Our body shops spot-weld car panels with robots, and every station has its own electrode arms.
We need a servo-driven scissor welding gun body with its transformer, ready to bolt to a robot and take a pair of arms.

1. Volume: 120 a year. Works cost up to 9,000 euro without arms; one-off tooling up to 10,000 euro.
2. Force: 3.4 kN at the tips, 300 mm from the pivot. Arms weigh up to 5 kg each.
3. Opening: at least 140 mm between those tips, opened or closed within 0.5 s.
4. Welding: 10 kA for 0.3 s, 15 times a minute, all shift.
5. Life: 2 million welds before the drive is overhauled.
6. Panels may lie 4 mm out of place either way, and the gun must centre itself on them. Between welds it must hold its middle position in any pose, with the robot accelerating at 1.5 g. There is no compressed air.
7. Robot flange: ISO 9409-1-100-6-M8. Behind the flange face the wrist fills a radius of 150 mm about the flange's axis.
8. Size with hoses and plugs fitted, trailing leads aside: up to 700 mm wide and 600 mm high. Mass up to 80 kg without arms.
9. Electrical supplies: weld inverter, 500 V at 1 kHz; servo amplifier, 200 V three-phase, 10 A rated and 20 A peak, with a 5 V serial encoder input.
10. Water: 12 l/min at 25 °C through 13 mm hoses, up to 6 bar, with 2 bar available across the gun. Each electrode needs 2.5 l/min.
11. The weld circuit must be insulated from the robot.

# The design

**What the tips ask of the pivot**

3.4 kN at 300 mm is 1,020 N m about the pivot. A 140 mm opening is 27 degrees. The welding duty equals a steady 10 kA × √(0.3 × 15 / 60) = 2.74 kA, which sizes the copper.

**How long a lever**

An 80 mm lever would need 12.8 kN of thrust. A 160 mm lever needs only 6.4 kN, but 75 mm of travel for 27 degrees, and it brings the rod pin some 30 mm nearer the base. I put the rod pin 125 mm from the fulcrum and the actuator's trunnion at 140 and 88 mm. The effective lever is then 121 mm closed and 120 mm fully open, so the force hardly changes with the opening. The weld needs 1,020 / 0.121 = 8.4 kN.

**A motor round its own screw**

A 5 mm lead and 8.7 N m give 8.7 × 2π × 0.9 / 0.005 = 9.8 kN, from a frameless motor that suits the 10 A amplifier. At 3,000 rpm the rod moves at 250 mm/s.

A complete motor behind the screw would add about 120 mm for windings, bearings and coupling. At the actuator's 45 degree slope that raises the top by 85 mm, to about 610 mm, over the limit. So the rotor is hollow, with a 44 mm bore, and the push rod and ball nut run inside it.

The 20 × 5 screw has a dynamic rating of 17 kN, or (17 / 9.8)³ = 5.2 million turns at full thrust. Two million welds leave 2.6 loaded turns each. That allows 6.5 mm of rod each way, or 16 mm of spring at the tips.

Two 7010 angular contact bearings take the thrust at the rear; a 6810 at the front floats. Four M6 screws at each housing joint carry 2.45 kN each. A rubber bumper ends the stroke at either end.

**Where the actuator points**

Lying level, its underside would pass only about 120 mm above the flange's axis, inside the wrist's 150 mm. Sloped up at 45 degrees, everything behind the flange face, leads aside, stays at least 200 mm above that axis.

**Holders and pins**

The fixed holder is two C45 cheeks, doweled and bolted round a copper terminal. The moving holder is one piece of C45. At 120 a year both are milled.

At the fulcrum the rod and tip forces nearly add: 9.8 + 3.9 = 13.7 kN. Half of that at a 25.5 mm lever bends the 30 mm pin with 175 N m, or 66 MPa. The push rod occupies the middle of the trunnion, so two short 20 mm pins carry the actuator from outside. Pins are hardened and ground 42CrMo4 in dry bushes.

**Letting the scissor float**

The weld force closes inside the scissor. The frame's eyes carry only its weight and the centring force, so the whole scissor can turn on the fulcrum pin. Two opposed springs would give no force at the middle, and the scissor would sag with every pose. One preloaded cartridge does better: either way the scissor turns, one cup rests on its fork and the other squeezes the spring. Its 39.5 N/mm, pressed in by 11 mm, gives 434 N; at 160 mm that holds 70 N m. The float is 0.95 degrees, or 5 mm at the tips.

**Carrying the current**

Only two links of the circuit must flex. These are bought laminated shunts of 560 mm², at 4.9 A/mm². Two more loops join fixed pieces, and here cost decides: they are bent from 35 × 10 copper bar. Each loses about 75 W, and its middle runs about 13 K above its ends. Buses, riser, block and terminals are milled copper. In the current's joints, screws and nuts that bear on copper have conical washers, which keep the joints tight as they heat and settle.

Both holders are live. Laminate sleeves and composite bushes part them from the fulcrum pin and the actuator; laminate cups and a bus support part the circuit from the base.

**Water in three circuits**

The transformer gets 4 l/min. Left bus, cross bus, riser and shunt block share 2 in series. The arms get 6, through 13 mm hoses to one brass post and back from another, 3 for each electrode. A brass manifold feeds all three.

**Hanging it on the robot**

Beside the gun, the 142 mm wide transformer would take the width from about 595 to 737 mm. It hangs under the base instead, between two 20 mm steel cradle sides. Two ductile iron brackets join these to a 15 mm mounting plate with the ISO flange.

The tooling limit rules out die-cast housings. Both brackets come from one sand-casting pattern, and both motor housings from one aluminium profile. In aluminium these housings weigh about 1.9 kg; in steel they would weigh 5.6 kg and use up nearly half of the mass reserve. Stays, side cover and pressure plates are laser cut.

**Leads**

Motor and encoder have separate keyed sockets on the actuator. The motor's leads cross a terminal box, where the earth wire has its own screw. These leads, the thermostat lead and an earth wire trail behind the brackets for the robot's dress pack.

**Building and servicing it**

The rotor is built in the open, with its bearing nut tightened against spanner flats, then enters the bearing housing. Stator housing, flange and nose follow, then the encoder and cap.

Brackets, cradle sides and base go on the mounting plate, then transformer, water pieces and buses. The linkage is lowered in and the fulcrum pin pushed through. The actuator follows, then cross plate, side cover and hoses; it can be lifted out again by drawing three pins. Grease nipples on nose and knuckle serve the guide bush and the screw.

**Check against the brief**

- Cost, tooling included: not shown until quotes are in. Bar loops, one bracket pattern and one housing profile serve it.
- Tip force: met by calculation, 3.9 kN before joint friction. The holders' roots, estimated at 185 MPa, are to be worked out for fatigue and tested.
- Opening: met, 161 mm at the rear bumper. Time: 0.27 s at full speed; with ramps, to be tested.
- Welding duty: to be tested. The bar loops run at 7.8 A/mm², and the fixed terminal at 13.4 for the few millimetres where a dowel crosses it.
- Drive life: to be tested; it depends on how far the arms spring.
- Float: 5 mm either way, against 4; whether panels can push it there is open. Holding the middle: to be tested. An estimated 25 N m of weight at 2.5 g, gravity included, makes 63 N m against 70; the real arms and the spring's tolerance must be worked in before release.
- Flange: met, six holes for M8 on a 100 mm circle, 125 mm recess, 8 mm dowel hole. Wrist room: met by the gun; the trailing leads must be tied clear of the wrist.
- Size: met, about 595 mm wide and 525 mm high. Mass: met on an estimate of 72 kg; to be weighed.
- Electrical supplies: met by the chosen transformer (500 V, 1 kHz), motor (200 V, 10 A) and encoder (5 V).
- Water flow and pressure drop: each circuit's drop is to be worked out against 2 bar, then tested with arms fitted, as is tightness at 6 bar.
- Insulation: to be tested on every unit.

The trade-offs are mine. There is no brake, so the tips let go when the drive is off; the buyer must say whether the arm may then drift, or the motor needs one. A displaced panel must push with about 230 N before the scissor floats, and 280 N at 4 mm, weight aside; if the buyer's panels can't, the cartridge needs a release for welding. The conductors, not the transformer, limit the steady current. At full opening the live lever passes 3 mm from the fixed terminal, and closer when the bumper is squeezed: the rear stop must come sooner, or an insulating plate go between. Each arm's dowel holes are reamed in place, so an arm belongs to its gun.

design.py (build123d, millimetres) builds the pieces and their assembly, and ends with product, the parts list, where each made piece names the folder of its shop programs. Its other words: bodies: what moves as one, the first standing still; joins: how the copies of a body hold; joints: a tree, each at 0 in the pose drawn; flexible: thin and springy; stops: copies that meet at the end of a range; loops: pins that close a linkage; couples: gears, screws, belts and cables; followers: pushed along until they touch; springs: their two ends; cables: drawn only; order: each copy with the way it comes from, and how far; show: about six seconds of the product at work; stands: false if it is held, hung or bolted down; mounted: what a wall, door or bench holds; part_of: the larger machine; in_place: wound, tied or threaded where it sits; yearly: how many are made in a year; spec: the ratings, loads, sizes and flows of such a product; drives: what moves each axis; tools: tool points with their payload; unit: two parts of one bought reducer or screw. Part 1 of 4:

FILE: design.py
"""Servo spot welding unit for a robot: a scissor gun body with its transformer, ready to take a pair of arms."""
import math
from functools import cache

from build123d import *


# ---------------------------------------------------------------- layout
# The mounting is laid out in (x, y, z) from the fulcrum. The linkage has axes (x, u, v), turned by TILT about x:
# u runs along the row of arm bolts, v the way the arms point. The actuator's z runs from the trunnion to the cap.
FULCRUM_HEIGHT = 326
TILT = 30
TRUNNION = (140, -88)
ROD_PIN = (0, -125)
LEAN = math.degrees(math.atan2(TRUNNION[1] - ROD_PIN[1], TRUNNION[0] - ROD_PIN[0]))
PIN_DISTANCE = math.dist(TRUNNION, ROD_PIN)
RETRACT, OVERTRAVEL = 67, 7  # rod travel to the rear and to the front bumper
LEAD = 5
LEAD_IN = 0.5  # chamfer at the mouth of every seat
HANDLED_BREAK = 0.35  # cut edges that a hand meets are broken by this much, and drawn square
PIN_PLAY, PILOT_PLAY, SIDE_PLAY, PRESS, DOWEL_PRESS = 0.03, 0.1, 0.1, 0.08, 0.03

# ---------------------------------------------------------------- threads and screws
# Screws and nuts are set with thread locker; pipe threads, and the joints of the actuator's housing, with anaerobic sealant.
G_EIGHTH, G_QUARTER, R_THREE_EIGHTHS = 9.728, 13.157, 16.662  # ISO 228 and ISO 7 pipe threads
PITCH = {3: 0.5, 4: 0.7, 5: 0.8, 6: 1, 8: 1.25, 10: 1.5, G_EIGHTH: 0.907, G_QUARTER: 1.337, R_THREE_EIGHTHS: 1.337}
TAP_DRILL = {3: 2.5, 4: 3.3, 5: 4.2, 6: 5, 8: 6.8, 10: 8.5, G_EIGHTH: 8.8, G_QUARTER: 11.8, R_THREE_EIGHTHS: 15.25}
CLEARANCE = {3: 3.4, 4: 4.5, 5: 5.5, 6: 6.6, 8: 9, 10: 11}
COUNTERBORE = {4: 8, 5: 9.5, 6: 11, 8: 15, 10: 18}
HEAD = {3: 5.5, 4: 7, 5: 8.5, 6: 10, 8: 13, 10: 16}
KEY = {3: 2.5, 4: 3, 5: 4, 6: 5, 8: 6, 10: 8}
DRILL_POINT = 140
FINE_PITCH = 1.5
WASHER_D, WASHER_T, NUT_H = 18, 2, 6.8  # DIN 6796 conical washer, drawn flat, and ISO 4032 nut, M8
BOLT_PITCH = 19  # of two M8 screws with their washers

# ---------------------------------------------------------------- mounting plate and brackets
PLATE_Y, PLATE_T = 322, 15
FLANGE_Z = -182
ROBOT_CIRCLE, ROBOT_PILOT, ROBOT_PILOT_DEPTH, ROBOT_DOWEL = 100, 125, 4, 8  # ISO 9409-1-100-6-M8
PLATE_HALF, PLATE_SHOULDER, PLATE_CREST, PLATE_RISE = 130, 82, 48, 70
BRACKET_X, BRACKET_Z, BRACKET_HALF, BRACKET_L = 92, -197, 50, 217
WEB_T, FOOT_T, FOOT_H, RIB_T, RIB_L, RIB_RUN = 12, 18, 36, 14, 142, 14
FOOT_SEAT, FOOT_SEAT_W, FOOT_SCREW_H, FOOT_SCREW_PITCH = 15, 30, 25, 60
DRAFT, CAST_FILLET = 2, 3
CRADLE_Y, CRADLE_L, CRADLE_T, CRADLE_BOTTOM = 165, 120, 20, -250
CRADLE_PITCH = 40
CRADLE_X = BRACKET_X - CRADLE_T / 2
CRADLE_DOWELS, CRADLE_DOWEL_X = [(52, 11), (-52, -11)], 4  # either way from the middle screw; and outward on the top edge
DOWEL_SLOT_RUN = 2  # the bracket's second dowel sits in a slot that points at the first, so that their distance may scatter
DOWEL_REACH, DOWEL_ROOM = 7, 1.5  # how far the mounting's dowels stand out, and the depth to spare in their holes

# ---------------------------------------------------------------- frame
BASE_TOP, BASE_T, BASE_FRONT, BASE_STEP, BASE_REAR = -158, 20, 42, CRADLE_Y - CRADLE_L / 2, 200
BASE_BOTTOM, BASE_HALF = BASE_TOP - BASE_T, 63
JAW_HALF, SLOT_HALF = 44, 17
FULCRUM_D, FULCRUM_BUSH_D, FULCRUM_BUSH_L, FULCRUM_COLLAR_D, FULCRUM_COLLAR_T = 30, 34, 26, 42, 2
FRAME_IN, FRAME_OUT, RING_OUT = JAW_HALF + FULCRUM_COLLAR_T + SIDE_PLAY, 60, 63
FRAME_X = 53
EYE_R, EYE_FLAT, RING_D, ACCESS_D, ACCESS_RING_D = 40, 37, 64, 26, 40
LEG_FRONT, LEG_REAR, KNEE_R = -15, 50, 40
FOOT_SCREWS_Y, FOOT_DOWEL_Y, DOWEL_D, DOWEL_L = (58, 98, 128), 78, 6, 20
RETAINER_D, RETAINER_T, RETAINER_THREAD_L = 40, 6, 16
CROSS_HALF, CROSS_W, CROSS_T = 61, 40, 5
COVER_T, COVER_BEND, COVER_EDGE, COVER_LIP = 3, 3, 44, 18
COVER_OUTLINE = [(COVER_EDGE, -14), (32, -14), (8, -36), (8, -85), (COVER_EDGE, -85)]
COVER_SCREWS = [(29, -32), (16, -76)]

# ---------------------------------------------------------------- equalizer
HORN_Y, HORN_Z, HORN_W = 160, -52, 20
GUIDE_SCREW_D, GUIDE_SCREW_L, GUIDE_SCREW_THREAD = 10, 90, 13  # ISO 7379
CUP_NOSE_D, CUP_NOSE_L, CUP_D, CUP_T, CUP_SPIGOT_D, FLOAT_GAP = 16, 18, 34, 7, 14.5, 3
SPRING_D, SPRING_WIRE, SPRING_FREE, SPRING_COILS = 22, 3.5, 51, 6
SPRING_FITTED = GUIDE_SCREW_L - 2 * (CUP_NOSE_L + CUP_T)
FLOAT_ANGLE = math.floor(20 * math.degrees(FLOAT_GAP / (HORN_Y + CUP_D / 2))) / 20
SEAT_W, SEAT_T, SEAT_SLOT, FORK_TIP, SEAT_COLUMN, SEAT_TOE, SEAT_PITCH = 40, 12, 22, -72, (-29, -13), 17, 20
FORKS_Z = (HORN_Z - GUIDE_SCREW_L + CUP_NOSE_L, HORN_Z - CUP_NOSE_L)

# ---------------------------------------------------------------- arm holders
HUB_R, HUB_HALF = 34, 15
JAW_NEAR, JAW_FAR, JAW_TOP, JAW_BOTTOM, JAW_R, JAW_BEVEL = 47, 102, 43, -36, 12, 4
ARM_BOLTS, ARM_BOLT_D, ARM_SPOT_D, ARM_SPOT_DEPTH = [(62.5, 26), (87.5, 26), (87.5, -22)], 11, 21, 0.5
ARM_DOWELS, ARM_DOWEL_D = [(60, 2), (72, 2)], 6
BRIDGE_HALF, BRIDGE_R, BRIDGE_TIP_R = 36, 37, 3  # the bridge wraps round the cheeks' hubs
ROOT_R, SLOT_R = 4, 3  # fillets at the roots of lever, ears and trunnion block, and in the arm's slot
TAIL_R, CLEVIS_HALF, CLEVIS_TOP, CLEVIS_FLOOR = 22, 27, -83, -95
CHEEK_BOTTOM, CHEEK_REAR, EAR_R, EAR_OUT, EAR_ROOT, EAR_ROOT_R = -56, 124, 28, 63, 82, 20
RAMP_AT, RAMP_ANGLE = (108, -20), 39
TIE_BOLTS = [(70, -44), (98, -44)]
CHEEK_DOWELS, CHEEK_DOWEL_D, CHEEK_DOWEL_L = [(84, -44), (108, -27)], 8, 60
CORNER_R = 11
HORN_X = -(JAW_HALF + EAR_OUT) / 2
SLEEVE_D, SLEEVE_COLLAR_D = 40, 60
PIN_D, PIN_BUSH_D, PIN_COLLAR_D, PIN_COLLAR_T = 20, 23, 30, 1.5
TRUNNION_BUSH_L, KNUCKLE_BUSH_L = 16.5, 11.5
TRUNNION_CAP_D, TRUNNION_CAP_T, TRUNNION_CIRCLE, TRUNNION_L = 54, 8, 41, 35
KNUCKLE_HALF, KNUCKLE_R, KNUCKLE_L, KNUCKLE_SPIGOT, CROSS_PIN_AT = 11.5, 22, 32, 20, 9
CLEVIS_SLOT = KNUCKLE_HALF + PIN_COLLAR_T + SIDE_PLAY
GREASE_AT, GREASE_SEAT, GREASE_SPOT_D, GREASE_WAY_Y, GREASE_WAY_D = 25, 17, 13, 6.5, 4  # through the knuckle into the hollow rod
UNDERCUT_W, PULLER_DEPTH = 2, 10  # a relief for the grinding wheel, and the M6 thread that a pin is drawn by
SET_SCREW_X, PIN_GROOVE_D, PIN_GROOVE_W = 20, 17, 7

# ---------------------------------------------------------------- actuator
BODY_HALF, PAD_HALF, PAD_R, DIAGONAL, PROFILE_BORE = 55, 33, 3, 56.5, 70
NOSE_END, NOSE_PLATE, FLANGE_AT, STATOR_AT, SEAM_AT, CAP_AT, CAP_END = -28, 4, 17, 29, 122, 185, 232
NOSE_HALF, NOSE_DEPTH, WAIST_HALF = JAW_HALF - PIN_COLLAR_T - SIDE_PLAY, 30, 34
LUG_AT = 44
FRONT_TIES, REAR_TIES, CAP_SCREWS = (20, 47.5), (48, 23), (27, 45)
NOTCH_W, NOTCH_H, NOTCH_DEPTH = 42, 4, 3
LABEL_X, LABEL_Z = 27, (44, 99)
CAP_D, CAP_BORE, CAP_ROOM, CAP_ROOF, LOBE_R, LOBE_H = 100, 92, 87, 4, 6, 32
ROD_D, ROD_BORE, COLLAR_D, COLLAR_L = 36, 22, 42, 28
WIPER_AT, WIPER_L, GUIDE_D, GUIDE_COLLAR_D, GUIDE_SEAT, GUIDE_END = -25, 7, 46, 50, 6, 9
GUIDE_BORE = ROD_D + 0.06  # closes by 0.04 when the bush is pressed in
NIPPLE_Z, GROOVE_W, GROOVE_DEPTH, GROOVE_HOLE_D = -9, 4, 1, 3  # the guide bush's grease way
FRONT_BUMPER, FRONT_BUMPER_T, BUMPER_WASHER_T = (37, 47), 6, 2  # the rubber has room to give 3
REAR_BUMPER, REAR_BUMPER_T = (23, 36), 5
RACE_BORE, RACE_D, RACE_T, NEEDLE_D, NEEDLE_T, NEEDLE_SPIGOT_D, NEEDLE_SPIGOT_L = 20.2, 35, 1, 38, 3.2, 26, 3.5  # AS 2035 and AXW 20
COLLAR_AT = GUIDE_END + FRONT_BUMPER_T + BUMPER_WASHER_T + OVERTRAVEL
ROD_END, NUT_AT = KNUCKLE_L - PIN_DISTANCE, COLLAR_AT + COLLAR_L
SCREW_D, SCREW_TIP, JOURNAL_D, TAIL_THREAD, TAIL_D, TAIL_END = 20, 14, 15, 14, 8, 221
NUT_D, NUT_L, NUT_PILOT_D, NUT_PILOT_L, NUT_THREAD, NUT_THREAD_L = 40, 26, 36, 6, 35, 14
RELIEF_W = 3
ROTOR_AT, ROTOR_BORE, ROTOR_END, ROTOR_COLLAR_D = 20, 44, 174, 60
FLATS_ACROSS, FLATS_Z = 55, (108, 125)  # for the spanner that holds the rotor
ROTOR_FLOOR = NUT_AT + NUT_L + REAR_BUMPER_T + RACE_T + RETRACT + NEEDLE_T
SCREW_SHOULDER = ROTOR_FLOOR + NEEDLE_SPIGOT_L
KEY_W, KEY_L, KEYWAY_SHAFT, KEYWAY_HUB = 5, 14, 3, 2.3  # DIN 6885
BEARING_BORE, FRONT_BEARING, THRUST_BEARING, THRUST_AT = 50, (65, 7), (80, 16), 127  # 6810 and 7010
JOURNAL_FIT = 0.015  # m5
THRUST_END = THRUST_AT + 2 * THRUST_BEARING[1]
STATOR_D, STATOR_BORE, STACK_AT, STACK_L, WINDING_D, WINDING_L, MAGNET_BORE, AIR_GAP = 92, 66, 44, 62, 82, 9, 56, 0.6
NOSE_PILOT, FLANGE_PILOT, RETAINING_D, REAR_PILOT, PILOT_L = 61, 84, 96, 73, 3
BOX_X, BOX_Z, BOX_L, BOX_H, BOX_WALL, BOX_ROOM_L = (-PAD_HALF + PAD_R, 8), 110, 72, 42, 4, 44  # the motor's terminal box
BOX_SCREW_X, BOX_SCREW_PITCH, BOX_SCREW_SEAT, ROOM_R = -20, 58, 33, 5.5
WIRE_WAY_X, WIRE_WAY_D, EARTH_AT, LUG_T, LUG_L = -2, 9, (-17, 95), 0.8, 11
ENCODER_PLATE_T, ENCODER_PLATE_CIRCLE, ENCODER_D, ENCODER_H, ENCODER_PITCH = 6, 80, 48, 22, 58
SHAFT_WAY, HUB_D, HUB_SCREW_Z = 15, 16, ENCODER_H + 4
SEAL_BORE, SEAL_CORD, SEAL_GROOVE_D, SEAL_GROOVE_W = 88, 2, 88.7, 2.5
POWER_SOCKET = dict(flange=35, pitch=27, shell=28.5, hole=29)  # MS3402 shell 18
SIGNAL_SOCKET = dict(flange=38, pitch=29.4, shell=31.7, hole=32.5)  # MS3402 shell 20
POWER_Y, SIGNAL_Y, SIGNAL_Z = BODY_HALF + BOX_H / 2, CAP_SCREWS[1] + LOBE_R, 209
SOCKET_T, SOCKET_H, SOCKET_TAIL, PLUG_H, PLUG_REACH = 3, 16, 16, 36, 34

# ---------------------------------------------------------------- transformer and conductors
CORE_HALF, CORE_Y, HEAD_HALF, HEAD_Y, HEAD_NOSE_Y, LIP_T = 71, (100, 215), 60, 55, -18, 12
HANGER_X, HANGER_Y = 28, (115, 185)
TERMINAL_V, TERMINAL_T, TERMINAL_U, TERMINAL_SCREWS_U, TERMINAL_SCREW_X = -257, 6, (-146, -88), (-127, -100), 20
SPLIT_X, SPLIT_GAP, LEFT_PAD_X, RIGHT_PAD_X = 4, 4, -76, 36
BUS_T, PRESSURE_T = 16, 6
BUS_TOP = TERMINAL_V + BUS_T
BUS_U, BUS_END, BUS_LUG_U, BUS_INLET_X = (-134, -112), -250, -152, -208
RISER_X, RISER_W, RISER_FOOT, RISER_SCREWS_U = -165, 22, -152, (-141, -122)
RISER_TOP, RISER_WATER_U = BUS_TOP + RISER_W, 20
SHUNT_W, SHUNT_T = 35, 10
LOWER_X, LOWER_R, LOWER_LEG, LOWER_HOLE = 113, 47, 30, 17
LOWER_AT = (-83, BUS_TOP + LOWER_R)
UPPER_X, UPPER_AT, UPPER_R, UPPER_LEGS, UPPER_HOLES = 122, (-51, -128), 38, (43, 51), (12, 40)
BLOCK_X = (LOWER_X - SHUNT_W / 2, UPPER_X + UPPER_R - SHUNT_T)
BLOCK_SEAT = LOWER_AT[1] + LOWER_R - SHUNT_T
BLOCK_FRONT, BLOCK_STEP, BLOCK_REAR, BLOCK_BOTTOM, BLOCK_TOP = -79, -31, 11, -180, -100
BLOCK_WAY, BLOCK_OUT_V = (112, -10), -126
LID_W, LID_T, LID_SCREWS, LID_SEAL, LID_SEAL_DEPTH = 32, 4, (10, 15), (14, 2), 1.55
# Two laminated shunts, each 560 mm2 of 0.1 foil, take the motion. The plus one rolls as a U beside the left frame side, at a radius of 30 or more.
FOIL_W, FOIL_T, FOIL_END_L, FOIL_PITCH, NUT_PLATE_T = 56, 10, 28, 28, 8
PLUS_X, MOVING_END_U, FIXED_END_U, MINUS_U, MINUS_END_X = -98, -60, -44, 83, -84  # the middles of their pressed ends
CROSS_BUS_U, CROSS_BUS_V, CROSS_FOOT_T = (-92, -58), (-171, -151), 8
CROSS_WATER_U, CROSS_ELBOW_W, CROSS_ELBOW_AIM = -72, 12, 160  # the cross bus's water way runs under the plus shunt's end, between its screws
SUPPORT_T, SUPPORT_SCREWS_Y, SUPPORT_SCREW_U = 12, (69, 87), -68
SHOE_U, SHOE_W, SHOE_T, SHOE_SCREW_X = -75, 32, 18, 28.5
SPACER_U, SPACER_TOP, UPRIGHT_TOP, ARM_SCREW_V = (63, 116), -33, 4, -6
STRAP_V, STRAP_U, STRAP_STEPS, STRAP_RIB_U, STRAP_RIB_X, STRAP_RIB_T = (-76, -58), (77, 96), (-31, -41, -67), (85, 100), -22, 12  # it winds between clevis and ear, and leaves the rear bumper room to give
STRAP_NECK_U = 89
STUD_D, STUD_L = 16, 16  # the terminals' studs, potted in the head

# ---------------------------------------------------------------- water
STAY_T = 12
LEFT_STAY = [(-72, 132), (-72, 198), (-110, 198, 20), (-130, 182, 20), (-215, 182, 30), (-250, 130, 30), (-250, 62, 20), (-228, 22, 8), (-192, 22, 8), (-192, 56, 12), (-220, 84, 12), (-220, 122, 12), (-200, 152, 12), (-130, 152, 20), (-110, 132, 20)]
RIGHT_STAY = [(72, 198), (72, 132), (228, 132, 12), (253, 200, 6), (228, 209, 6), (215, 172, 12), (130, 172, 20), (104, 198, 10)]
POST_W, POST_T, POST_PORT_Z, POST_SCREW_X = 25, 20, 24, 7
POST_THREADS, OUTLET_Y = {G_QUARTER: (8.5, 12), G_EIGHTH: (7, 12), 6: (9.5, 12.5)}, 3  # tapped and drilled depths, and the left post's cross way
LEFT_POST_AT, LEFT_POST_LEAN, LEFT_POST_L, UNION_AT = (-211, 36), 18, 112, 62
RIGHT_POST_AT, RIGHT_POST_TURN, RIGHT_POST_L, POST_HEAD, POST_HEAD_PITCH = (235, 188), 70, 78, (52, 35), 30
MANIFOLD_X, MANIFOLD_Y, MANIFOLD_Z = (121, 186), (76, 156), (-222, -190)
SUPPLY_X, RETURN_X, MANIFOLD_SCREWS = 142, 170, [(128, 146), (156, 146)]
UNDER_PORTS = [(x, y) for x in (SUPPLY_X, RETURN_X) for y in (98, 122)]
PORT_Z = sum(MANIFOLD_Z) / 2
PORT_DEPTH, SPACER_D, EXTENSION_L, ELBOW_W, MAIN_ELBOW_W = 11, 12, 40, 14, 18
BARB_L, SMALL_BARB_L, UNION_L, LONG_HEXAGON = 29, 25, 36, 32
HOSE_BORE, TUBE_BORE, MAIN_BORE = 9, 6, 13  # push-on hoses, which grip their tails without clamps
TAIL_STUD, ELBOW_STUD = {G_EIGHTH: 6.5, G_QUARTER: 8}, 11
MAIN_D, HOSE_D, TUBE_D, LEAD_D, SIGNAL_D, WIRE_D, PHASE_D = 18, 14, 9, 10, 7, 3.5, 2.4
TIE_W, TIE_T, TIE_HEAD = 4.8, 1.3, (5.6, 8, 8)

X, Y, Z = Vector(1, 0, 0), Vector(0, 1, 0), Vector(0, 0, 1)
UP = (Align.CENTER, Align.CENTER, Align.MIN)
DOWN = (Align.CENTER, Align.CENTER, Align.MAX)
MOUNT = Location((0, 0, FULCRUM_HEIGHT))
GUN = MOUNT * Rot(TILT, 0, 0)
ACTUATOR = GUN * Location((0, *TRUNNION), (LEAN - 90, 0, 0))
SIDES = (1, -1)


# ================================================================ drawing aids
def polar(radius, angle):
    return radius * math.cos(math.radians(angle)), radius * math.sin(math.radians(angle))


def turned(a, b, angle):
    c, s = polar(1, angle)
    return a * c - b * s, a * s + b * c


def four(a, b):
    return [(a, b), (-a, b), (-a, -b), (a, -b)]


def facing(point, way):
    """A place whose z points along way."""
    return Plane(origin=point, z_dir=way).location


def belt(plane, stations):
    """A face bounded by arcs and their tangents. Stations run anticlockwise: (centre, centre, radius), negative where hollow."""
    runs = []
    for (*start, r0), (*end, r1) in zip(stations, stations[1:] + stations[:1]):
        span = Vector(*end) - Vector(*start)
        along, sine = span.normalized(), (r0 - r1) / span.length
        out = along.cross(Z) * math.sqrt(1 - sine**2) + along * sine
        runs.append((Vector(*start) + out * r0, Vector(*end) + out * r1, Z.cross(out)))
    with BuildSketch(plane) as sketch:
        with BuildLine():
            for (start, end, way), (after, _, _) in zip(runs, runs[1:] + runs[:1]):
                if (end - start).length > 1e-6:
                    Line(start, end)
                if (after - end).length > 1e-6:
                    TangentArc(end, after, tangent=way)
        make_face()
    return sketch.sketch


def outline(plane, corners):
    """A face through corners, anticlockwise: (a, b), or (a, b, radius) where it is rounded."""
    stations = []
    for before, corner, after in zip(corners[-1:] + corners, corners, corners[1:] + corners[:1]):
        here = Vector(*corner[:2])
        into, out = (here - Vector(*before[:2])).normalized(), (Vector(*after[:2]) - here).normalized()
        radius = math.copysign(corner[2], into.cross(out).Z) if corner[2:] else 0
        centre = here + Z.cross(into + out) * (radius / (1 + into.dot(out)))
        stations.append((centre.X, centre.Y, radius))
    return belt(plane, stations)


def mirrored(corners):
    """The right half of an outline and its mirror image."""
    return corners + [(-a, *rest) for a, *rest in reversed(corners)]


def spin(profile):
    """Revolves (diameter, z) or (diameter, z, chamfer) corners about z."""
    corners, points = [Vector(d / 2, z) for d, z, *_ in profile], []
    for k, (here, (_, _, *cut)) in enumerate(zip(corners, profile)):
        beside = (corners[k - 1], corners[(k + 1) % len(corners)])
        points += [here + (other - here).normalized() * cut[0] for other in beside] if cut else [here]
    with BuildSketch(Plane.XZ) as section:
        with BuildLine():
            Polyline(*points, close=True)
        make_face()
    revolve(section.sketch, Axis.Z)


def ring(bore, outside, start, end, edge=0):
    cut = (edge,) if edge else ()
    spin([(bore, start, *cut), (outside, start, *cut), (outside, end, *cut), (bore, end, *cut)])


def block(xs, ys, zs, mode=Mode.ADD):
    with Locations((min(xs), min(ys), min(zs))):
        Box(*(abs(b - a) for a, b in (xs, ys, zs)), align=Align.MIN, mode=mode)


def hole(points, way, d, depth, point=False):
    """Holes whose mouths lie at points and look along way."""
    with Locations(*[facing(p, way) for p in points]):
        Cylinder(d / 2, depth, align=DOWN, mode=Mode.SUBTRACT)
        if point:
            with Locations((0, 0, -depth)):
                Cone(0, d / 2, d / 2 / math.tan(math.radians(DRILL_POINT / 2)), align=DOWN, mode=Mode.SUBTRACT)


def lead_in(points, way, d):
    with Locations(*[facing(p, way) for p in points]):
        Cone(d / 2 - LEAD_IN, d / 2 + LEAD_IN, 2 * LEAD_IN, align=DOWN, mode=Mode.SUBTRACT)


def seat(points, way, d, depth, point=False):
    hole(points, way, d, depth, point)
    lead_in(points, way, d)


def tapped(points, way, d, depth, drilled=None):
    """Blind tapped holes."""
    hole(points, way, d, depth)
    hole(points, way, TAP_DRILL[d], drilled or depth + 3 * PITCH[d], point=True)


def sunk(points, way, d, head_depth, depth):
    """Clearance holes, counterbored for cap screws."""
    hole(points, way, COUNTERBORE[d], head_depth)
    hole(points, way, CLEARANCE[d], depth)


def hexagon(across, start, height, mode=Mode.ADD):
    with BuildSketch(Plane.XY.offset(start)) as sketch:
        RegularPolygon(across / 2, 6, major_radius=False)
    extrude(sketch.sketch, height, mode=mode)


# ================================================================ mounting
FOOT_SCREWS = [(s * (BRACKET_X + FOOT_SCREW_H), BRACKET_Z + k * FOOT_SCREW_PITCH / 2) for s in SIDES for k in SIDES]


def make_mounting_plate():
    top, bottom = BRACKET_Z + BRACKET_HALF - FLANGE_Z, BRACKET_Z - BRACKET_HALF - FLANGE_Z
    with BuildPart() as plate:
        half = [(PLATE_CREST, -PLATE_RISE, 8), (PLATE_SHOULDER, bottom, CORNER_R), (PLATE_HALF, bottom, 3), (PLATE_HALF, top, 3), (PLATE_SHOULDER, top, CORNER_R), (PLATE_CREST, PLATE_RISE, 8)]
        extrude(outline(Plane.XY, mirrored(half)), -PLATE_T)
        seat([(0, 0, -PLATE_T)], -Z, ROBOT_PILOT, ROBOT_PILOT_DEPTH)
        hole([polar(ROBOT_CIRCLE / 2, 30 + 60 * k) for k in range(6)], Z, CLEARANCE[8], PLATE_T)
        seat([(*polar(ROBOT_CIRCLE / 2, 180), ROBOT_PILOT_DEPTH - PLATE_T)], -Z, ROBOT_DOWEL, PLATE_T)
        seat([(s * (BRACKET_X + FOOT_SCREW_H), BRACKET_Z - FLANGE_Z) for s in SIDES], Z, DOWEL_D - DOWEL_PRESS, PLATE_T)
        hole([(x, z - FLANGE_Z) for x, z in FOOT_SCREWS], Z, 10, PLATE_T)
    return plate.part


BRACKET_SCREWS = [PLATE_Y - CRADLE_Y + k * CRADLE_PITCH for k in (-1, 0, 1)]
DOWEL_HOLE_AT, DOWEL_SLOT_AT = [Vector(BRACKET_SCREWS[1] - y, -z) for y, z in CRADLE_DOWELS]
DOWEL_SLOT_WAY = (DOWEL_SLOT_AT - DOWEL_HOLE_AT).normalized()


def bracket_casting(stock=0):
    """Web, foot and rib as cast, with stock on the two joint faces; x runs forward from the foot, z outward."""
    slope = math.tan(math.radians(DRAFT))
    with BuildPart() as casting:
        with BuildSketch(Plane.XY.offset(-stock)):
            with Locations((-stock - FOOT_H * slope, 0)):
                Rectangle(BRACKET_L + stock + (FOOT_H + stock) * slope, 2 * (BRACKET_HALF + stock * slope), align=(Align.MIN, Align.CENTER))
        extrude(amount=FOOT_H + stock, taper=DRAFT)
        for side in SIDES:
            rise = FOOT_H - WEB_T
            corners = [(FOOT_T, WEB_T, CAST_FILLET), (BRACKET_L + 1, WEB_T), (BRACKET_L + 1, FOOT_H + 1), (FOOT_T - (rise + 1) * slope, FOOT_H + 1)]
            extrude(outline(Plane.XZ, corners), side * BRACKET_HALF * 2, mode=Mode.SUBTRACT)
        root, crest = RIB_T / 2, RIB_T / 2 - rise * slope
        rib = [(root + 2 * CAST_FILLET, WEB_T - 1), (root + 2 * CAST_FILLET, WEB_T), (root, WEB_T, CAST_FILLET), (crest, FOOT_H, CAST_FILLET)]
        with BuildPart():
            extrude(outline(Plane.YZ.offset(FOOT_T / 2), mirrored(rib)), RIB_L)
            nose = [(RIB_L, WEB_T, 2 * CAST_FILLET), (BRACKET_L, WEB_T), (BRACKET_L, FOOT_H + 1), (RIB_L - RIB_RUN, FOOT_H + 1)]
            extrude(outline(Plane.XZ, nose), RIB_T, both=True, mode=Mode.SUBTRACT)
    return casting.part


def make_bracket():
    with BuildPart() as bracket:
        add(bracket_casting())
        split(bisect_by=Plane.YZ)
        for y in (FOOT_SCREW_PITCH / 2, -FOOT_SCREW_PITCH / 2):  # milled seats for the screw heads
            near, far = y - FOOT_SEAT_W / 2, y + FOOT_SEAT_W / 2
            corners = [(FOOT_SEAT, near, 5.5), (2 * FOOT_SEAT, near), (2 * FOOT_SEAT, far), (FOOT_SEAT, far, 5.5)]
            extrude(outline(Plane.XY.offset(WEB_T + CAST_FILLET), corners), FOOT_H, mode=Mode.SUBTRACT)
            hole([(0, y, FOOT_SCREW_H)], -X, CLEARANCE[10], FOOT_SEAT)
        tapped([(BRACKET_SCREWS[0], 0, 0)], -Z, 10, WEB_T + 1, WEB_T + 4)
        hole([(x, 0, 0) for x in BRACKET_SCREWS[1:]], -Z, 10, WEB_T)
        seat([DOWEL_HOLE_AT], -Z, DOWEL_D, DOWEL_REACH + DOWEL_ROOM, point=True)
        with BuildSketch(Plane(DOWEL_SLOT_AT, DOWEL_SLOT_WAY, Z)):
            SlotCenterToCenter(DOWEL_SLOT_RUN, DOWEL_D)
        extrude(amount=DOWEL_REACH + DOWEL_ROOM, mode=Mode.SUBTRACT)
        chamfer([e for e in bracket.edges().group_by(Axis.Z)[0] if (e.center() - DOWEL_SLOT_AT).length < DOWEL_D], LEAD_IN)
        seat([(0, 0, FOOT_SCREW_H)], -X, DOWEL_D, DOWEL_REACH + DOWEL_ROOM, point=True)
    return bracket.part


def make_cradle_side():
    with BuildPart() as side:
        block((-CRADLE_T / 2, CRADLE_T / 2), (-CRADLE_L / 2, CRADLE_L / 2), (CRADLE_BOTTOM - BASE_BOTTOM, 0))
        sunk([(-CRADLE_T / 2, k * CRADLE_PITCH, BRACKET_Z - BASE_BOTTOM) for k in (-1, 0, 1)], -X, 10, 10.5, CRADLE_T)
        tapped([(0, s * CRADLE_PITCH / 2, 0) for s in SIDES], Z, 10, 18)
        tapped([(0, s * CRADLE_PITCH / 2, CRADLE_BOTTOM - BASE_BOTTOM) for s in SIDES], -Z, 8, 16)
        seat([(CRADLE_T / 2, y, BRACKET_Z - BASE_BOTTOM + z) for y, z in CRADLE_DOWELS], X, DOWEL_D - DOWEL_PRESS, CRADLE_T)
        seat([(CRADLE_DOWEL_X, 0, 0)], Z, DOWEL_D, DOWEL_REACH + DOWEL_ROOM, point=True)
    return side.part


CRADLE_SCREWS = [(s * CRADLE_X, CRADLE_Y + k * CRADLE_PITCH / 2) for s in SIDES for k in SIDES]
HANGER_SCREWS = [(s * HANGER_X, y) for s in SIDES for y in HANGER_Y]
FRAME_SCREWS = [(s * FRAME_X, y) for s in SIDES for y in FOOT_SCREWS_Y]
BASE_DOWELS = [(s * (CRADLE_X + CRADLE_DOWEL_X), CRADLE_Y) for s in SIDES]
SEAT_SCREWS = [(0, HORN_Y + s * SEAT_PITCH / 2) for s in SIDES]
SUPPORT_SCREWS = [(y, BASE_TOP - BASE_T / 2) for y in SUPPORT_SCREWS_Y]


def make_base():
    with BuildPart() as base:
        half = [(BASE_HALF, BASE_FRONT, 3), (BASE_HALF, BASE_STEP, CORNER_R), (BRACKET_X, BASE_STEP, 5), (BRACKET_X, BASE_REAR, 5)]
        extrude(outline(Plane.XY, mirrored(half)), -BASE_T)
        sunk(HANGER_SCREWS, Z, 10, 10.5, BASE_T)
        hole(CRADLE_SCREWS, Z, CLEARANCE[10], BASE_T)
        hole([(x, y, -BASE_T) for x, y in FRAME_SCREWS], -Z, COUNTERBORE[8], 8.5)
        hole(FRAME_SCREWS, Z, CLEARANCE[8], BASE_T)
        seat([(s * FRAME_X, FOOT_DOWEL_Y) for s in SIDES], Z, DOWEL_D - DOWEL_PRESS, BASE_T)
        seat([(*p, -BASE_T) for p in BASE_DOWELS], -Z, DOWEL_D - DOWEL_PRESS, BASE_T)
        hole(SEAT_SCREWS, Z, 8, BASE_T)
        tapped([(-BASE_HALF, y, z - BASE_TOP) for y, z in SUPPORT_SCREWS], -X, 5, 10)
    return base.part


# ================================================================ frame
def on_base(y):
    """(u, v) of a place on the base's top face."""
    return turned(y, BASE_TOP, -TILT)


def frame_side(covered):
    down = Vector(0, *turned(0, -1, -TILT))
    foot_rear = (LEG_REAR - on_base(0)[0]) / polar(1, TILT)[0]
    knee = LEG_FRONT - KNEE_R, ((LEG_FRONT - KNEE_R) * polar(1, TILT)[0] - BASE_FRONT + KNEE_R) / polar(1, TILT)[1]
    with BuildPart() as side:
        stations = [(0, 0, EYE_R), (LEG_FRONT - 15, -47, -15), (*knee, -KNEE_R), (*on_base(BASE_FRONT), 0), (*on_base(foot_rear), 0), (LEG_REAR - 20, -22, 20)]
        extrude(belt(Plane.YZ.offset(FRAME_IN), stations), FRAME_OUT - FRAME_IN)
        block((0, RING_OUT), (-EYE_R, EYE_R), (EYE_FLAT, EYE_R + 1), Mode.SUBTRACT)
        with BuildSketch(Plane.YZ.offset(FRAME_OUT)):
            Circle(RING_D / 2)
            with Locations(ROD_PIN):
                Circle(ACCESS_RING_D / 2)
        extrude(amount=RING_OUT - FRAME_OUT)
        hole([(RING_OUT, 0, 0)], X, RETAINER_D + 1, RETAINER_T)
        seat([(RING_OUT - RETAINER_T, 0, 0)], X, FULCRUM_D, RING_OUT)
        hole([(RING_OUT, *ROD_PIN)], X, ACCESS_D, RING_OUT)
        tapped([(FRAME_X, 0, EYE_FLAT)], Z, 6, 13)
        tapped([(FRAME_X, *on_base(y)) for y in FOOT_SCREWS_Y], down, 8, 17)
        seat([(FRAME_X, *on_base(FOOT_DOWEL_Y))], down, DOWEL_D, 13, point=True)
        if covered:
            hole([(FRAME_OUT, *p) for p in COVER_SCREWS], X, 6, FRAME_OUT)
    return side.part


def make_right_frame_side():
    return frame_side(covered=True)


def make_left_frame_side():
    with BuildPart() as side:
        add(frame_side(covered=False))
        mirror(about=Plane.YZ, mode=Mode.REPLACE)
    return side.part


def make_cross_plate():
    with BuildPart() as plate:
        with BuildSketch():
            RectangleRounded(2 * CROSS_HALF, CROSS_W, 3)
            with GridLocations(2 * FRAME_X, 0, 2, 1):
                Circle(CLEARANCE[6] / 2, mode=Mode.SUBTRACT)
        extrude(amount=CROSS_T)
    return plate.part


def make_side_cover():
    (_, top), *_, (_, bottom) = COVER_OUTLINE
    outer = COVER_EDGE + COVER_BEND + COVER_T
    with BuildPart() as cover:
        extrude(outline(Plane.XY, [(*p, 3) if p[0] < COVER_EDGE else p for p in COVER_OUTLINE]), COVER_T)
        lip = [(COVER_EDGE, 0), (outer, 0, COVER_BEND + COVER_T), (outer, COVER_LIP), (outer - COVER_T, COVER_LIP), (outer - COVER_T, COVER_T, COVER_BEND), (COVER_EDGE, COVER_T)]
        extrude(outline(Plane.XZ.offset(-top), lip), top - bottom)
        hole([(*p, COVER_T) for p in COVER_SCREWS], Z, CLEARANCE[6], COVER_T)
    return cover.part


def make_equalizer_seat():
    (front, back), (low, high) = SEAT_COLUMN, FORKS_Z
    with BuildPart() as body:
        corners = [(front, BASE_TOP), (SEAT_TOE, BASE_TOP), (SEAT_TOE, BASE_TOP + SEAT_T, 2), (back, BASE_TOP + SEAT_T, 5.5), (back, high + SEAT_T, 5), (FORK_TIP, high + SEAT_T, 2), (FORK_TIP, high, 2),
                   (front, high, 5.5), (front, low, 5.5), (FORK_TIP, low, 2), (FORK_TIP, low - SEAT_T, 2), (front, low - SEAT_T, 5.5)]
        extrude(outline(Plane.XZ, corners), SEAT_W / 2, both=True)
        with BuildSketch(Plane.XY.offset(BASE_TOP)):
            with Locations((FORK_TIP, 0)):
                SlotCenterToCenter(2 * (HORN_X - FORK_TIP), SEAT_SLOT)
        extrude(amount=-BASE_TOP, mode=Mode.SUBTRACT)
        hole([(x, y - HORN_Y, BASE_TOP) for x, y in SEAT_SCREWS], -Z, CLEARANCE[8], SEAT_T)
    return body.part


def make_equalizer_cup():  # insulates the horn from the seat; the two cups' spigots meet at either end of the float
    bore, flange, tip = GUIDE_SCREW_D + PILOT_PLAY, CUP_NOSE_L + CUP_T, (GUIDE_SCREW_L - FLOAT_GAP) / 2
    with BuildPart() as cup:
        spin([(bore, 0), (CUP_NOSE_D, 0, LEAD_IN), (CUP_NOSE_D, CUP_NOSE_L), (CUP_D, CUP_NOSE_L), (CUP_D, flange), (CUP_SPIGOT_D, flange), (CUP_SPIGOT_D, tip, LEAD_IN), (bore, tip)])
    return cup.part


def make_equalizer_spring():
    with BuildPart() as spring:
        ring(SPRING_D - 2 * SPRING_WIRE, SPRING_D, 0, SPRING_FITTED)
    return spring.part


FULCRUM_HALF = RING_OUT - RETAINER_T  # the retainers seat on the pin, so that their screws cannot draw the frame shut


def make_fulcrum_pin():
    with BuildPart() as pin:
        spin([(0, -FULCRUM_HALF), (FULCRUM_D - PIN_PLAY, -FULCRUM_HALF, 1), (FULCRUM_D - PIN_PLAY, FULCRUM_HALF, 1), (0, FULCRUM_HALF)])
        for s in SIDES:
            tapped([(0, 0, s * FULCRUM_HALF)], Z * s, 8, RETAINER_THREAD_L)
    return pin.part


SUNK_HEAD_D = 17.92  # ISO 10642 M8


def make_pin_retainer():
    with BuildPart() as retainer:
        mouth = SUNK_HEAD_D + 0.1
        spin([(CLEARANCE[8], 0), (RETAINER_D, 0, LEAD_IN), (RETAINER_D, RETAINER_T, 1.5), (mouth, RETAINER_T), (CLEARANCE[8], RETAINER_T - (mouth - CLEARANCE[8]) / 2)])
    return retainer.part


# ================================================================ arm holders
def jaw_features(hand, side):
    """The bevel and the arm's bolt and dowel holes in one jaw. hand: the sign of u; side: the sign of x."""
    bevel = [(JAW_HALF - JAW_BEVEL, JAW_TOP), (JAW_HALF, JAW_TOP - JAW_BEVEL), (JAW_HALF, JAW_TOP)]
    extrude(outline(Plane.XZ, [(side * x, v) for x, v in bevel][::side]), -hand * 2 * JAW_FAR, mode=Mode.SUBTRACT)
    hole([(side * JAW_HALF, hand * u, v) for u, v in ARM_BOLTS], X * side, ARM_BOLT_D, JAW_HALF)
    hole([(side * JAW_HALF, hand * u, v) for u, v in ARM_BOLTS[:2]], X * side, ARM_SPOT_D, ARM_SPOT_DEPTH)
    hole([(side * JAW_HALF, hand * u, v) for u, v in ARM_DOWELS], X * side, ARM_DOWEL_D, JAW_HALF)


TRUNNION_SCREWS = [polar(TRUNNION_CIRCLE / 2, 90 * k - TILT) for k in range(4)]
RAMP_PLANE = Plane(origin=(0, *RAMP_AT), x_dir=(0, *polar(1, RAMP_ANGLE - 90)), z_dir=(0, *polar(1, RAMP_ANGLE + 180)))


def nose_relief():
    """What is milled away inside the ear for the actuator's nose, with a fillet where that meets the cheek."""
    with BuildPart() as relief:
        extrude(outline(Plane.YZ, [(0, -200, 10), (200, -200, 10), (200, 0, 10), (CHEEK_REAR, 0, 10), (CHEEK_REAR, CHEEK_BOTTOM, 8), (0, CHEEK_BOTTOM, 10)]), JAW_HALF)
        fillet(relief.edges().group_by(Axis.X)[-1], ROOT_R)
    return relief.part


def cheek_blank(dowel_d, horn=()):
    rise, top = EAR_OUT - JAW_HALF, JAW_TOP - JAW_R
    with BuildPart() as cheek:
        stations = [(0, 0, HUB_R), (17, -43, -CORNER_R), (36, CHEEK_BOTTOM + 8, 8), (EAR_ROOT, CHEEK_BOTTOM - EAR_ROOT_R, -EAR_ROOT_R), *horn, (*TRUNNION, EAR_R), (TRUNNION[0], -40, -18),
                    (JAW_FAR - JAW_R, top, JAW_R), (JAW_NEAR + JAW_R, top, JAW_R), (JAW_NEAR - CORNER_R, 29, -CORNER_R)]
        extrude(belt(Plane.YZ.offset(SLOT_HALF), stations), EAR_OUT - SLOT_HALF)
        extrude(outline(RAMP_PLANE, [(-200, JAW_HALF), (0, JAW_HALF), (rise, EAR_OUT), (-200, EAR_OUT)]), 200, both=True, mode=Mode.SUBTRACT)
        add(nose_relief(), mode=Mode.SUBTRACT)
        jaw_features(1, 1)
        seat([(JAW_HALF, 0, 0)], X, FULCRUM_BUSH_D, JAW_HALF)
        seat([(EAR_OUT, *TRUNNION)], X, PIN_D, EAR_OUT)
        tapped([(EAR_OUT, TRUNNION[0] + u, TRUNNION[1] + v) for u, v in TRUNNION_SCREWS], X, 5, 11)
        seat([(SLOT_HALF, *p) for p in CHEEK_DOWELS], -X, dowel_d, CHEEK_DOWEL_L / 2 - SLOT_HALF + DOWEL_ROOM, point=True)
    return cheek.part


TIE_SEAT = 33


def make_right_cheek():
    with BuildPart() as cheek:
        add(cheek_blank(CHEEK_DOWEL_D))
        sunk([(EAR_OUT, *p) for p in TIE_BOLTS], X, 8, EAR_OUT - TIE_SEAT, EAR_OUT)
    return cheek.part


def make_left_cheek():
    front, rear = HORN_Y - HORN_W / 2, HORN_Y + HORN_W / 2
    horn = [(front - CORNER_R, HORN_Z + 16, -CORNER_R), (front + 2, HORN_Z + 2, 2), (rear - 2, HORN_Z + 2, 2)]
    with BuildPart() as cheek:
        add(cheek_blank(CHEEK_DOWEL_D - DOWEL_PRESS, [(*turned(y, z, -TILT), radius) for y, z, radius in horn]))
        tapped([(SLOT_HALF, *p) for p in TIE_BOLTS], -X, 8, 18)
        tapped([(-HORN_X, *turned(HORN_Y, HORN_Z, -TILT))], (0, *turned(0, -1, -TILT)), 8, GUIDE_SCREW_THREAD + 2)
        mirror(about=Plane.YZ, mode=Mode.REPLACE)
    return cheek.part


BRIDGE_TIP = (-math.sqrt((BRIDGE_R + BRIDGE_TIP_R) ** 2 - (JAW_BOTTOM + BRIDGE_TIP_R) ** 2), JAW_BOTTOM + BRIDGE_TIP_R)


def lever_relief():
    """What is milled away beside the lever, with a fillet where that meets the bridge."""
    u, v = BRIDGE_TIP
    with BuildPart() as relief:
        stations = [(60, 60, 10), (u + BRIDGE_TIP_R + 10, 60, 10), (u, -v, -BRIDGE_TIP_R), (0, 0, BRIDGE_R), (u, v, -BRIDGE_TIP_R), (-60, JAW_BOTTOM - 10, 10), (-60, -160, 10), (60, -160, 10)]
        extrude(belt(Plane.YZ.offset(HUB_HALF), stations), JAW_HALF - HUB_HALF)
        fillet(relief.edges().group_by(Axis.X)[0], ROOT_R)
        mirror(about=Plane.YZ)
    return relief.part


def make_moving_holder():
    with BuildPart() as holder:
        lever = [(0, 0, HUB_R), (5 - JAW_NEAR, HUB_R + 8, -8), (-JAW_NEAR - JAW_R, JAW_TOP - JAW_R, JAW_R), (SHOE_U - SHOE_W / 2, JAW_BOTTOM, 0),
                 (-2 * TAIL_R, JAW_BOTTOM - TAIL_R, -TAIL_R), (*ROD_PIN, TAIL_R), (TAIL_R + 30, -40, -30)]
        extrude(belt(Plane.YZ, lever), BRIDGE_HALF, both=True)
        add(lever_relief(), mode=Mode.SUBTRACT)
        jaw = [(-JAW_FAR, JAW_BOTTOM, 8), (-80, JAW_BOTTOM, 8), (-JAW_NEAR, 2, JAW_R), (-JAW_NEAR, JAW_TOP, JAW_R), (-JAW_FAR, JAW_TOP, JAW_R)]
        extrude(outline(Plane.YZ, jaw), JAW_HALF, both=True)
        clevis = [(*ROD_PIN, TAIL_R), (TAIL_R - 6, CLEVIS_TOP - 6, 6), (6 - TAIL_R, CLEVIS_TOP - 6, 6)]
        extrude(belt(Plane.YZ, clevis), CLEVIS_HALF, both=True)
        slot = mirrored([(SLOT_HALF, -JAW_FAR), (SLOT_HALF, -JAW_NEAR, SLOT_R)])
        extrude(outline(Plane.XY.offset(JAW_BOTTOM), slot), JAW_TOP - JAW_BOTTOM, mode=Mode.SUBTRACT)
        block((-CLEVIS_SLOT, CLEVIS_SLOT), (-TAIL_R, TAIL_R), (ROD_PIN[1] - TAIL_R, CLEVIS_FLOOR), Mode.SUBTRACT)
        for s in SIDES:
            jaw_features(-1, s)
            seat([(s * HUB_HALF, 0, 0)], X * s, SLEEVE_D, HUB_HALF)
            seat([(s * CLEVIS_HALF, *ROD_PIN)], X * s, PIN_D, CLEVIS_HALF)
        tapped([(s * SHOE_SCREW_X, SHOE_U, JAW_BOTTOM) for s in SIDES], -Z, 8, 17)
        hole([(-SET_SCREW_X, -TAIL_R, ROD_PIN[1])], -Y, 6, TAIL_R)
    return holder.part


def make_insulating_sleeve():
    collar = SLOT_HALF - HUB_HALF - SIDE_PLAY
    with BuildPart() as sleeve:
        spin([(FULCRUM_BUSH_D, -HUB_HALF), (SLEEVE_D - PILOT_PLAY, -HUB_HALF, LEAD_IN), (SLEEVE_D - PILOT_PLAY, 0), (SLEEVE_COLLAR_D, 0), (SLEEVE_COLLAR_D, collar), (FULCRUM_BUSH_D, collar, LEAD_IN)])
    return sleeve.part


def make_trunnion_pin():
    with BuildPart() as pin:
        d = PIN_D - PIN_PLAY
        spin([(0, -TRUNNION_L), (d, -TRUNNION_L, 1), (d, -UNDERCUT_W), (d - 1, -UNDERCUT_W), (d - 1, 0), (TRUNNION_CAP_D, 0, LEAD_IN), (TRUNNION_CAP_D, TRUNNION_CAP_T, 1), (0, TRUNNION_CAP_T)])
        sunk([(*polar(TRUNNION_CIRCLE / 2, 90 * k), TRUNNION_CAP_T) for k in range(4)], Z, 5, 5.4, TRUNNION_CAP_T)
        tapped([(0, 0, TRUNNION_CAP_T)], Z, 6, PULLER_DEPTH)
    return pin.part


def make_rod_pin():
    d, groove = PIN_D - PIN_PLAY, (SET_SCREW_X - PIN_GROOVE_W / 2, SET_SCREW_X + PIN_GROOVE_W / 2)
    with BuildPart() as pin:
        spin([(0, -CLEVIS_HALF), (d, -CLEVIS_HALF, 1), (d, groove[0]), (PIN_GROOVE_D, groove[0]), (PIN_GROOVE_D, groove[1]), (d, groove[1]), (d, CLEVIS_HALF, LEAD_IN), (0, CLEVIS_HALF)])
        tapped([(0, 0, CLEVIS_HALF)], Z, 6, PULLER_DEPTH)
    return pin.part

def knuckle_blank():
    spigot, end = ROD_BORE - PIN_PLAY, KNUCKLE_L + KNUCKLE_SPIGOT
    with BuildPart() as blank:
        with BuildSketch(Plane.XZ):
            with BuildLine():
                RadiusArc((0, -KNUCKLE_R), (KNUCKLE_R, 0), -KNUCKLE_R)
                Polyline((KNUCKLE_R, 0), (KNUCKLE_R, 8), (ROD_D / 2, KNUCKLE_L), (spigot / 2, KNUCKLE_L), (spigot / 2, end - 1), (spigot / 2 - 1, end), (0, end), (0, -KNUCKLE_R))
            make_face()
        revolve(axis=Axis.Z)
        split(bisect_by=Plane.XY.offset(1 - KNUCKLE_R))
    return blank.part


def make_knuckle():
    with BuildPart() as knuckle:
        add(knuckle_blank())
        Box(2 * KNUCKLE_HALF, 4 * KNUCKLE_L, 4 * KNUCKLE_L, mode=Mode.INTERSECT)
        for s in SIDES:
            seat([(s * KNUCKLE_HALF, 0, 0)], X * s, PIN_BUSH_D, KNUCKLE_HALF)
        hole([(KNUCKLE_HALF, 0, KNUCKLE_L + CROSS_PIN_AT)], X, DOWEL_D, 2 * KNUCKLE_HALF)
        hole([(0, KNUCKLE_R, GREASE_AT)], Y, GREASE_SPOT_D, KNUCKLE_R - GREASE_SEAT)
        tapped([(0, GREASE_SEAT, GREASE_AT)], Y, 6, 7.5, GREASE_SEAT - GREASE_WAY_Y + 3)
        hole([(0, GREASE_WAY_Y, KNUCKLE_L + KNUCKLE_SPIGOT)], Z, GREASE_WAY_D, KNUCKLE_L + KNUCKLE_SPIGOT - GREASE_AT, point=True)
    return knuckle.part


# ================================================================ actuator
def lugged_plate(z):
    """The square plate with four corner lugs, drawn in at the sides for the trunnion ears."""
    lug = BODY_HALF - LUG_AT
    half = [(BODY_HALF, -BODY_HALF, lug), (BODY_HALF, -WAIST_HALF, 2), (NOSE_HALF, -WAIST_HALF, 5.5), (NOSE_HALF, WAIST_HALF, 5.5), (BODY_HALF, WAIST_HALF, 2), (BODY_HALF, BODY_HALF, lug)]
    return outline(Plane.XY.offset(z), mirrored(half))


BREATHER_Z = (NOSE_PLATE + FLANGE_AT) / 2


def make_nose():
    top = FLANGE_AT + 2
    with BuildPart() as nose:
        block((-BODY_HALF, BODY_HALF), (-BODY_HALF, BODY_HALF), (NOSE_PLATE, FLANGE_AT))
        with BuildSketch(Plane.XY.offset(NOSE_END)):
            RectangleRounded(2 * NOSE_HALF, 2 * NOSE_DEPTH, 10)
        extrude(amount=NOSE_PLATE - NOSE_END)
        (root,) = nose.faces().filter_by(Plane.XY).sort_by(Axis.Z)[1].inner_wires()
        fillet(root.edges(), ROOT_R)  # the trunnion block's root
        extrude(lugged_plate(NOSE_END), FLANGE_AT - NOSE_END, mode=Mode.INTERSECT)
        spin([(0, FLANGE_AT), (NOSE_PILOT - PILOT_PLAY, FLANGE_AT), (NOSE_PILOT - PILOT_PLAY, top, LEAD_IN), (0, top)])
        hole([(0, 0, top)], Z, GUIDE_COLLAR_D + 2, top - GUIDE_SEAT)
        seat([(0, 0, GUIDE_SEAT)], Z, GUIDE_D, GUIDE_SEAT - WIPER_AT)
        hole([(0, 0, top)], Z, ROD_D + 1, top - NOSE_END)
        hole([(*p, FLANGE_AT) for p in four(LUG_AT, LUG_AT)], Z, 6, FLANGE_AT - NOSE_PLATE)
        for s in SIDES:
            seat([(s * NOSE_HALF, 0, 0)], X * s, PIN_BUSH_D, NOSE_HALF)
        tapped([(0, BODY_HALF, BREATHER_Z)], Y, 6, 8, BODY_HALF - GUIDE_COLLAR_D / 2 + 1)  # vents the air that the rod displaces
        hole([(0, NOSE_DEPTH, NIPPLE_Z)], Y, 6, NOSE_DEPTH)
    return nose.part


def make_motor_flange():
    top = STATOR_AT + PILOT_L
    with BuildPart() as flange:
        extrude(lugged_plate(FLANGE_AT), STATOR_AT - FLANGE_AT)
        spin([(0, STATOR_AT), (FLANGE_PILOT - PILOT_PLAY, STATOR_AT), (FLANGE_PILOT - PILOT_PLAY, top, LEAD_IN), (0, top)])
        seat([(0, 0, top)], Z, FRONT_BEARING[0], top - ROTOR_AT + 0.5)
        seat([(0, 0, FLANGE_AT)], -Z, NOSE_PILOT, top)
        hole([(*p, STATOR_AT) for p in four(LUG_AT, LUG_AT)], Z, CLEARANCE[6], STATOR_AT)
        sunk([(*p, FLANGE_AT) for p in four(*FRONT_TIES)], -Z, 6, 6.4, STATOR_AT - FLANGE_AT)
    return flange.part


# The extruded profile of both housings: four pads, with hollow corners for the lug screws.
PAD_ROOT = DIAGONAL * math.sqrt(2) - PAD_HALF
HOUSING_PROFILE = [(*turned(a, b, 90 * k), PAD_R) for k in range(4) for a, b in ((BODY_HALF, PAD_HALF), (PAD_ROOT, PAD_HALF), (PAD_HALF, PAD_ROOT), (PAD_HALF, BODY_HALF))]
BOX_SCREWS = [(BOX_SCREW_X, BODY_HALF, BOX_Z + s * BOX_SCREW_PITCH / 2) for s in (-1, 1)]
EARTH_SCREW = (EARTH_AT[0], BODY_HALF, EARTH_AT[1])


def make_stator_housing():
    with BuildPart() as housing:
        extrude(outline(Plane.XY.offset(STATOR_AT), HOUSING_PROFILE), SEAM_AT - STATOR_AT)
        seat([(0, 0, STATOR_AT)], -Z, FLANGE_PILOT, SEAM_AT)
        seat([(0, 0, SEAM_AT)], Z, RETAINING_D, PILOT_L)
        seat([(0, 0, SEAM_AT - PILOT_L)], Z, STATOR_D, SEAM_AT - PILOT_L - STACK_AT)
        with BuildSketch(Plane.XY.offset(STATOR_AT)):  # prying notches
            with PolarLocations(BODY_HALF + NOTCH_DEPTH, 4):
                RectangleRounded(4 * NOTCH_DEPTH, NOTCH_W, 3.5)
        extrude(amount=NOTCH_H, mode=Mode.SUBTRACT)
        tapped([(*p, STATOR_AT) for p in four(*FRONT_TIES)], -Z, 6, 12)
        tapped([(*p, SEAM_AT) for p in four(*REAR_TIES)], Z, 6, 15)
        tapped([(s * LABEL_X, -BODY_HALF, z) for s in SIDES for z in LABEL_Z], -Y, 4, 5)  # for a rating plate
        hole([(WIRE_WAY_X, BODY_HALF, BOX_Z)], Y, WIRE_WAY_D, BODY_HALF)  # the motor's leads come out over the end winding
        tapped([EARTH_SCREW], Y, 4, 6.5)
        tapped(BOX_SCREWS[:1], Y, 5, 8.5)
    return housing.part


ENCODER_PLATE_SCREWS = [polar(ENCODER_PLATE_CIRCLE / 2, 45 + 90 * k) for k in range(4)]
REAR_TIE_SEAT = CAP_AT - 16


def socket_screws(socket):
    return four(socket["pitch"] / 2, socket["pitch"] / 2)


def make_bearing_housing():
    with BuildPart() as housing:
        extrude(outline(Plane.XY.offset(SEAM_AT), HOUSING_PROFILE), CAP_AT - SEAM_AT)
        seat([(0, 0, CAP_AT)], Z, REAR_PILOT, CAP_AT)
        seat([(0, 0, SEAM_AT)], -Z, RETAINING_D, THRUST_AT - SEAM_AT + 0.5)
        seat([(0, 0, THRUST_AT + 0.5)], -Z, THRUST_BEARING[0], THRUST_END - THRUST_AT - 0.5)
        sunk([(*p, CAP_AT) for p in four(*REAR_TIES)], Z, 6, CAP_AT - REAR_TIE_SEAT, CAP_AT)
        tapped([(*p, CAP_AT) for p in four(*CAP_SCREWS)], Z, 4, 11)
        tapped([(*p, CAP_AT) for p in ENCODER_PLATE_SCREWS], Z, 3, 8)
        tapped(BOX_SCREWS[1:], Y, 5, 8.5)
    return housing.part


BOX_ROOM = [(sum(BOX_X) / 2 + x, BOX_Z + z) for x, z in four((BOX_X[1] - BOX_X[0]) / 2 - BOX_WALL, BOX_ROOM_L / 2)]


def make_terminal_box():
    left, right = BOX_X
    with BuildPart() as body:
        extrude(outline(Plane.XZ.offset(-BODY_HALF), [((left + right) / 2 + x, BOX_Z + z, 3) for x, z in four((right - left) / 2, BOX_L / 2)]), -BOX_H)
        extrude(outline(Plane.XZ.offset(-BODY_HALF), [(*p, ROOM_R) for p in BOX_ROOM]), BOX_WALL - BOX_H, mode=Mode.SUBTRACT)
        sunk([(x, y + BOX_H, z) for x, y, z in BOX_SCREWS], Y, 5, BOX_H - BOX_SCREW_SEAT, BOX_H)
        hole([(left, POWER_Y, BOX_Z)], -X, POWER_SOCKET["hole"], BOX_WALL)
        hole([(left, POWER_Y + y, BOX_Z + z) for y, z in socket_screws(POWER_SOCKET)], -X, 3, BOX_WALL)
    return body.part


CAP_SCREW_SEAT = CAP_AT + LOBE_H


def make_encoder_cap():
    with BuildPart() as cap:
        with BuildSketch(Plane.XY.offset(CAP_AT)) as section:
            Circle(CAP_D / 2)
            with Locations(*four(*CAP_SCREWS)[2:]):
                Circle(LOBE_R)
            with Locations((0, CAP_SCREWS[1])):  # the socket's pad
                SlotCenterToCenter(2 * CAP_SCREWS[0], 2 * LOBE_R)
            fillet([v for v in section.vertices() if abs(math.hypot(v.X, v.Y) - CAP_D / 2) < 1e-3 and abs(v.Y) > 1], 7.5)
        extrude(amount=CAP_END - CAP_AT)
        with BuildSketch(Plane.XY.offset(CAP_SCREW_SEAT)):  # the two lobes in front stop short of the crown
            Rectangle(2 * CAP_D, CAP_D, align=(Align.CENTER, Align.MAX))
            Circle(CAP_D / 2, mode=Mode.SUBTRACT)
        extrude(amount=CAP_END, mode=Mode.SUBTRACT)
        seat([(0, 0, CAP_AT)], -Z, CAP_BORE, ENCODER_PLATE_T + 0.5)
        hole([(0, 0, CAP_AT)], -Z, CAP_ROOM, CAP_END - CAP_AT - CAP_ROOF)
        sunk([(*p, CAP_END) for p in four(*CAP_SCREWS)], Z, 4, CAP_END - CAP_SCREW_SEAT, CAP_END)
        hole([(0, SIGNAL_Y, SIGNAL_Z)], Y, SIGNAL_SOCKET["hole"], SIGNAL_Y)
        tapped([(x, SIGNAL_Y, SIGNAL_Z + z) for x, z in socket_screws(SIGNAL_SOCKET)], Y, 3, 6)
    return cap.part


RELIEF_D = BEARING_BORE - 2.4


def rotor_blank():
    journal, magnets = ROTOR_AT + FRONT_BEARING[1], STACK_AT + STACK_L
    with BuildPart() as blank:
        spin([(ROTOR_BORE, ROTOR_AT, LEAD_IN), (BEARING_BORE + JOURNAL_FIT, ROTOR_AT, LEAD_IN), (BEARING_BORE + JOURNAL_FIT, journal), (MAGNET_BORE - PILOT_PLAY, journal, LEAD_IN), (MAGNET_BORE - PILOT_PLAY, magnets),
              (ROTOR_COLLAR_D, magnets), (ROTOR_COLLAR_D, THRUST_AT), (BEARING_BORE, THRUST_AT), (BEARING_BORE, THRUST_END - 1), (RELIEF_D, THRUST_END - 1),
              (RELIEF_D, THRUST_END - 1 + RELIEF_W), (BEARING_BORE, THRUST_END - 1 + RELIEF_W), (BEARING_BORE, ROTOR_END, 1), (JOURNAL_D, ROTOR_END), (JOURNAL_D, SCREW_SHOULDER),
              (NEEDLE_SPIGOT_D, SCREW_SHOULDER), (NEEDLE_SPIGOT_D, ROTOR_FLOOR), (ROTOR_BORE, ROTOR_FLOOR)])
    return blank.part
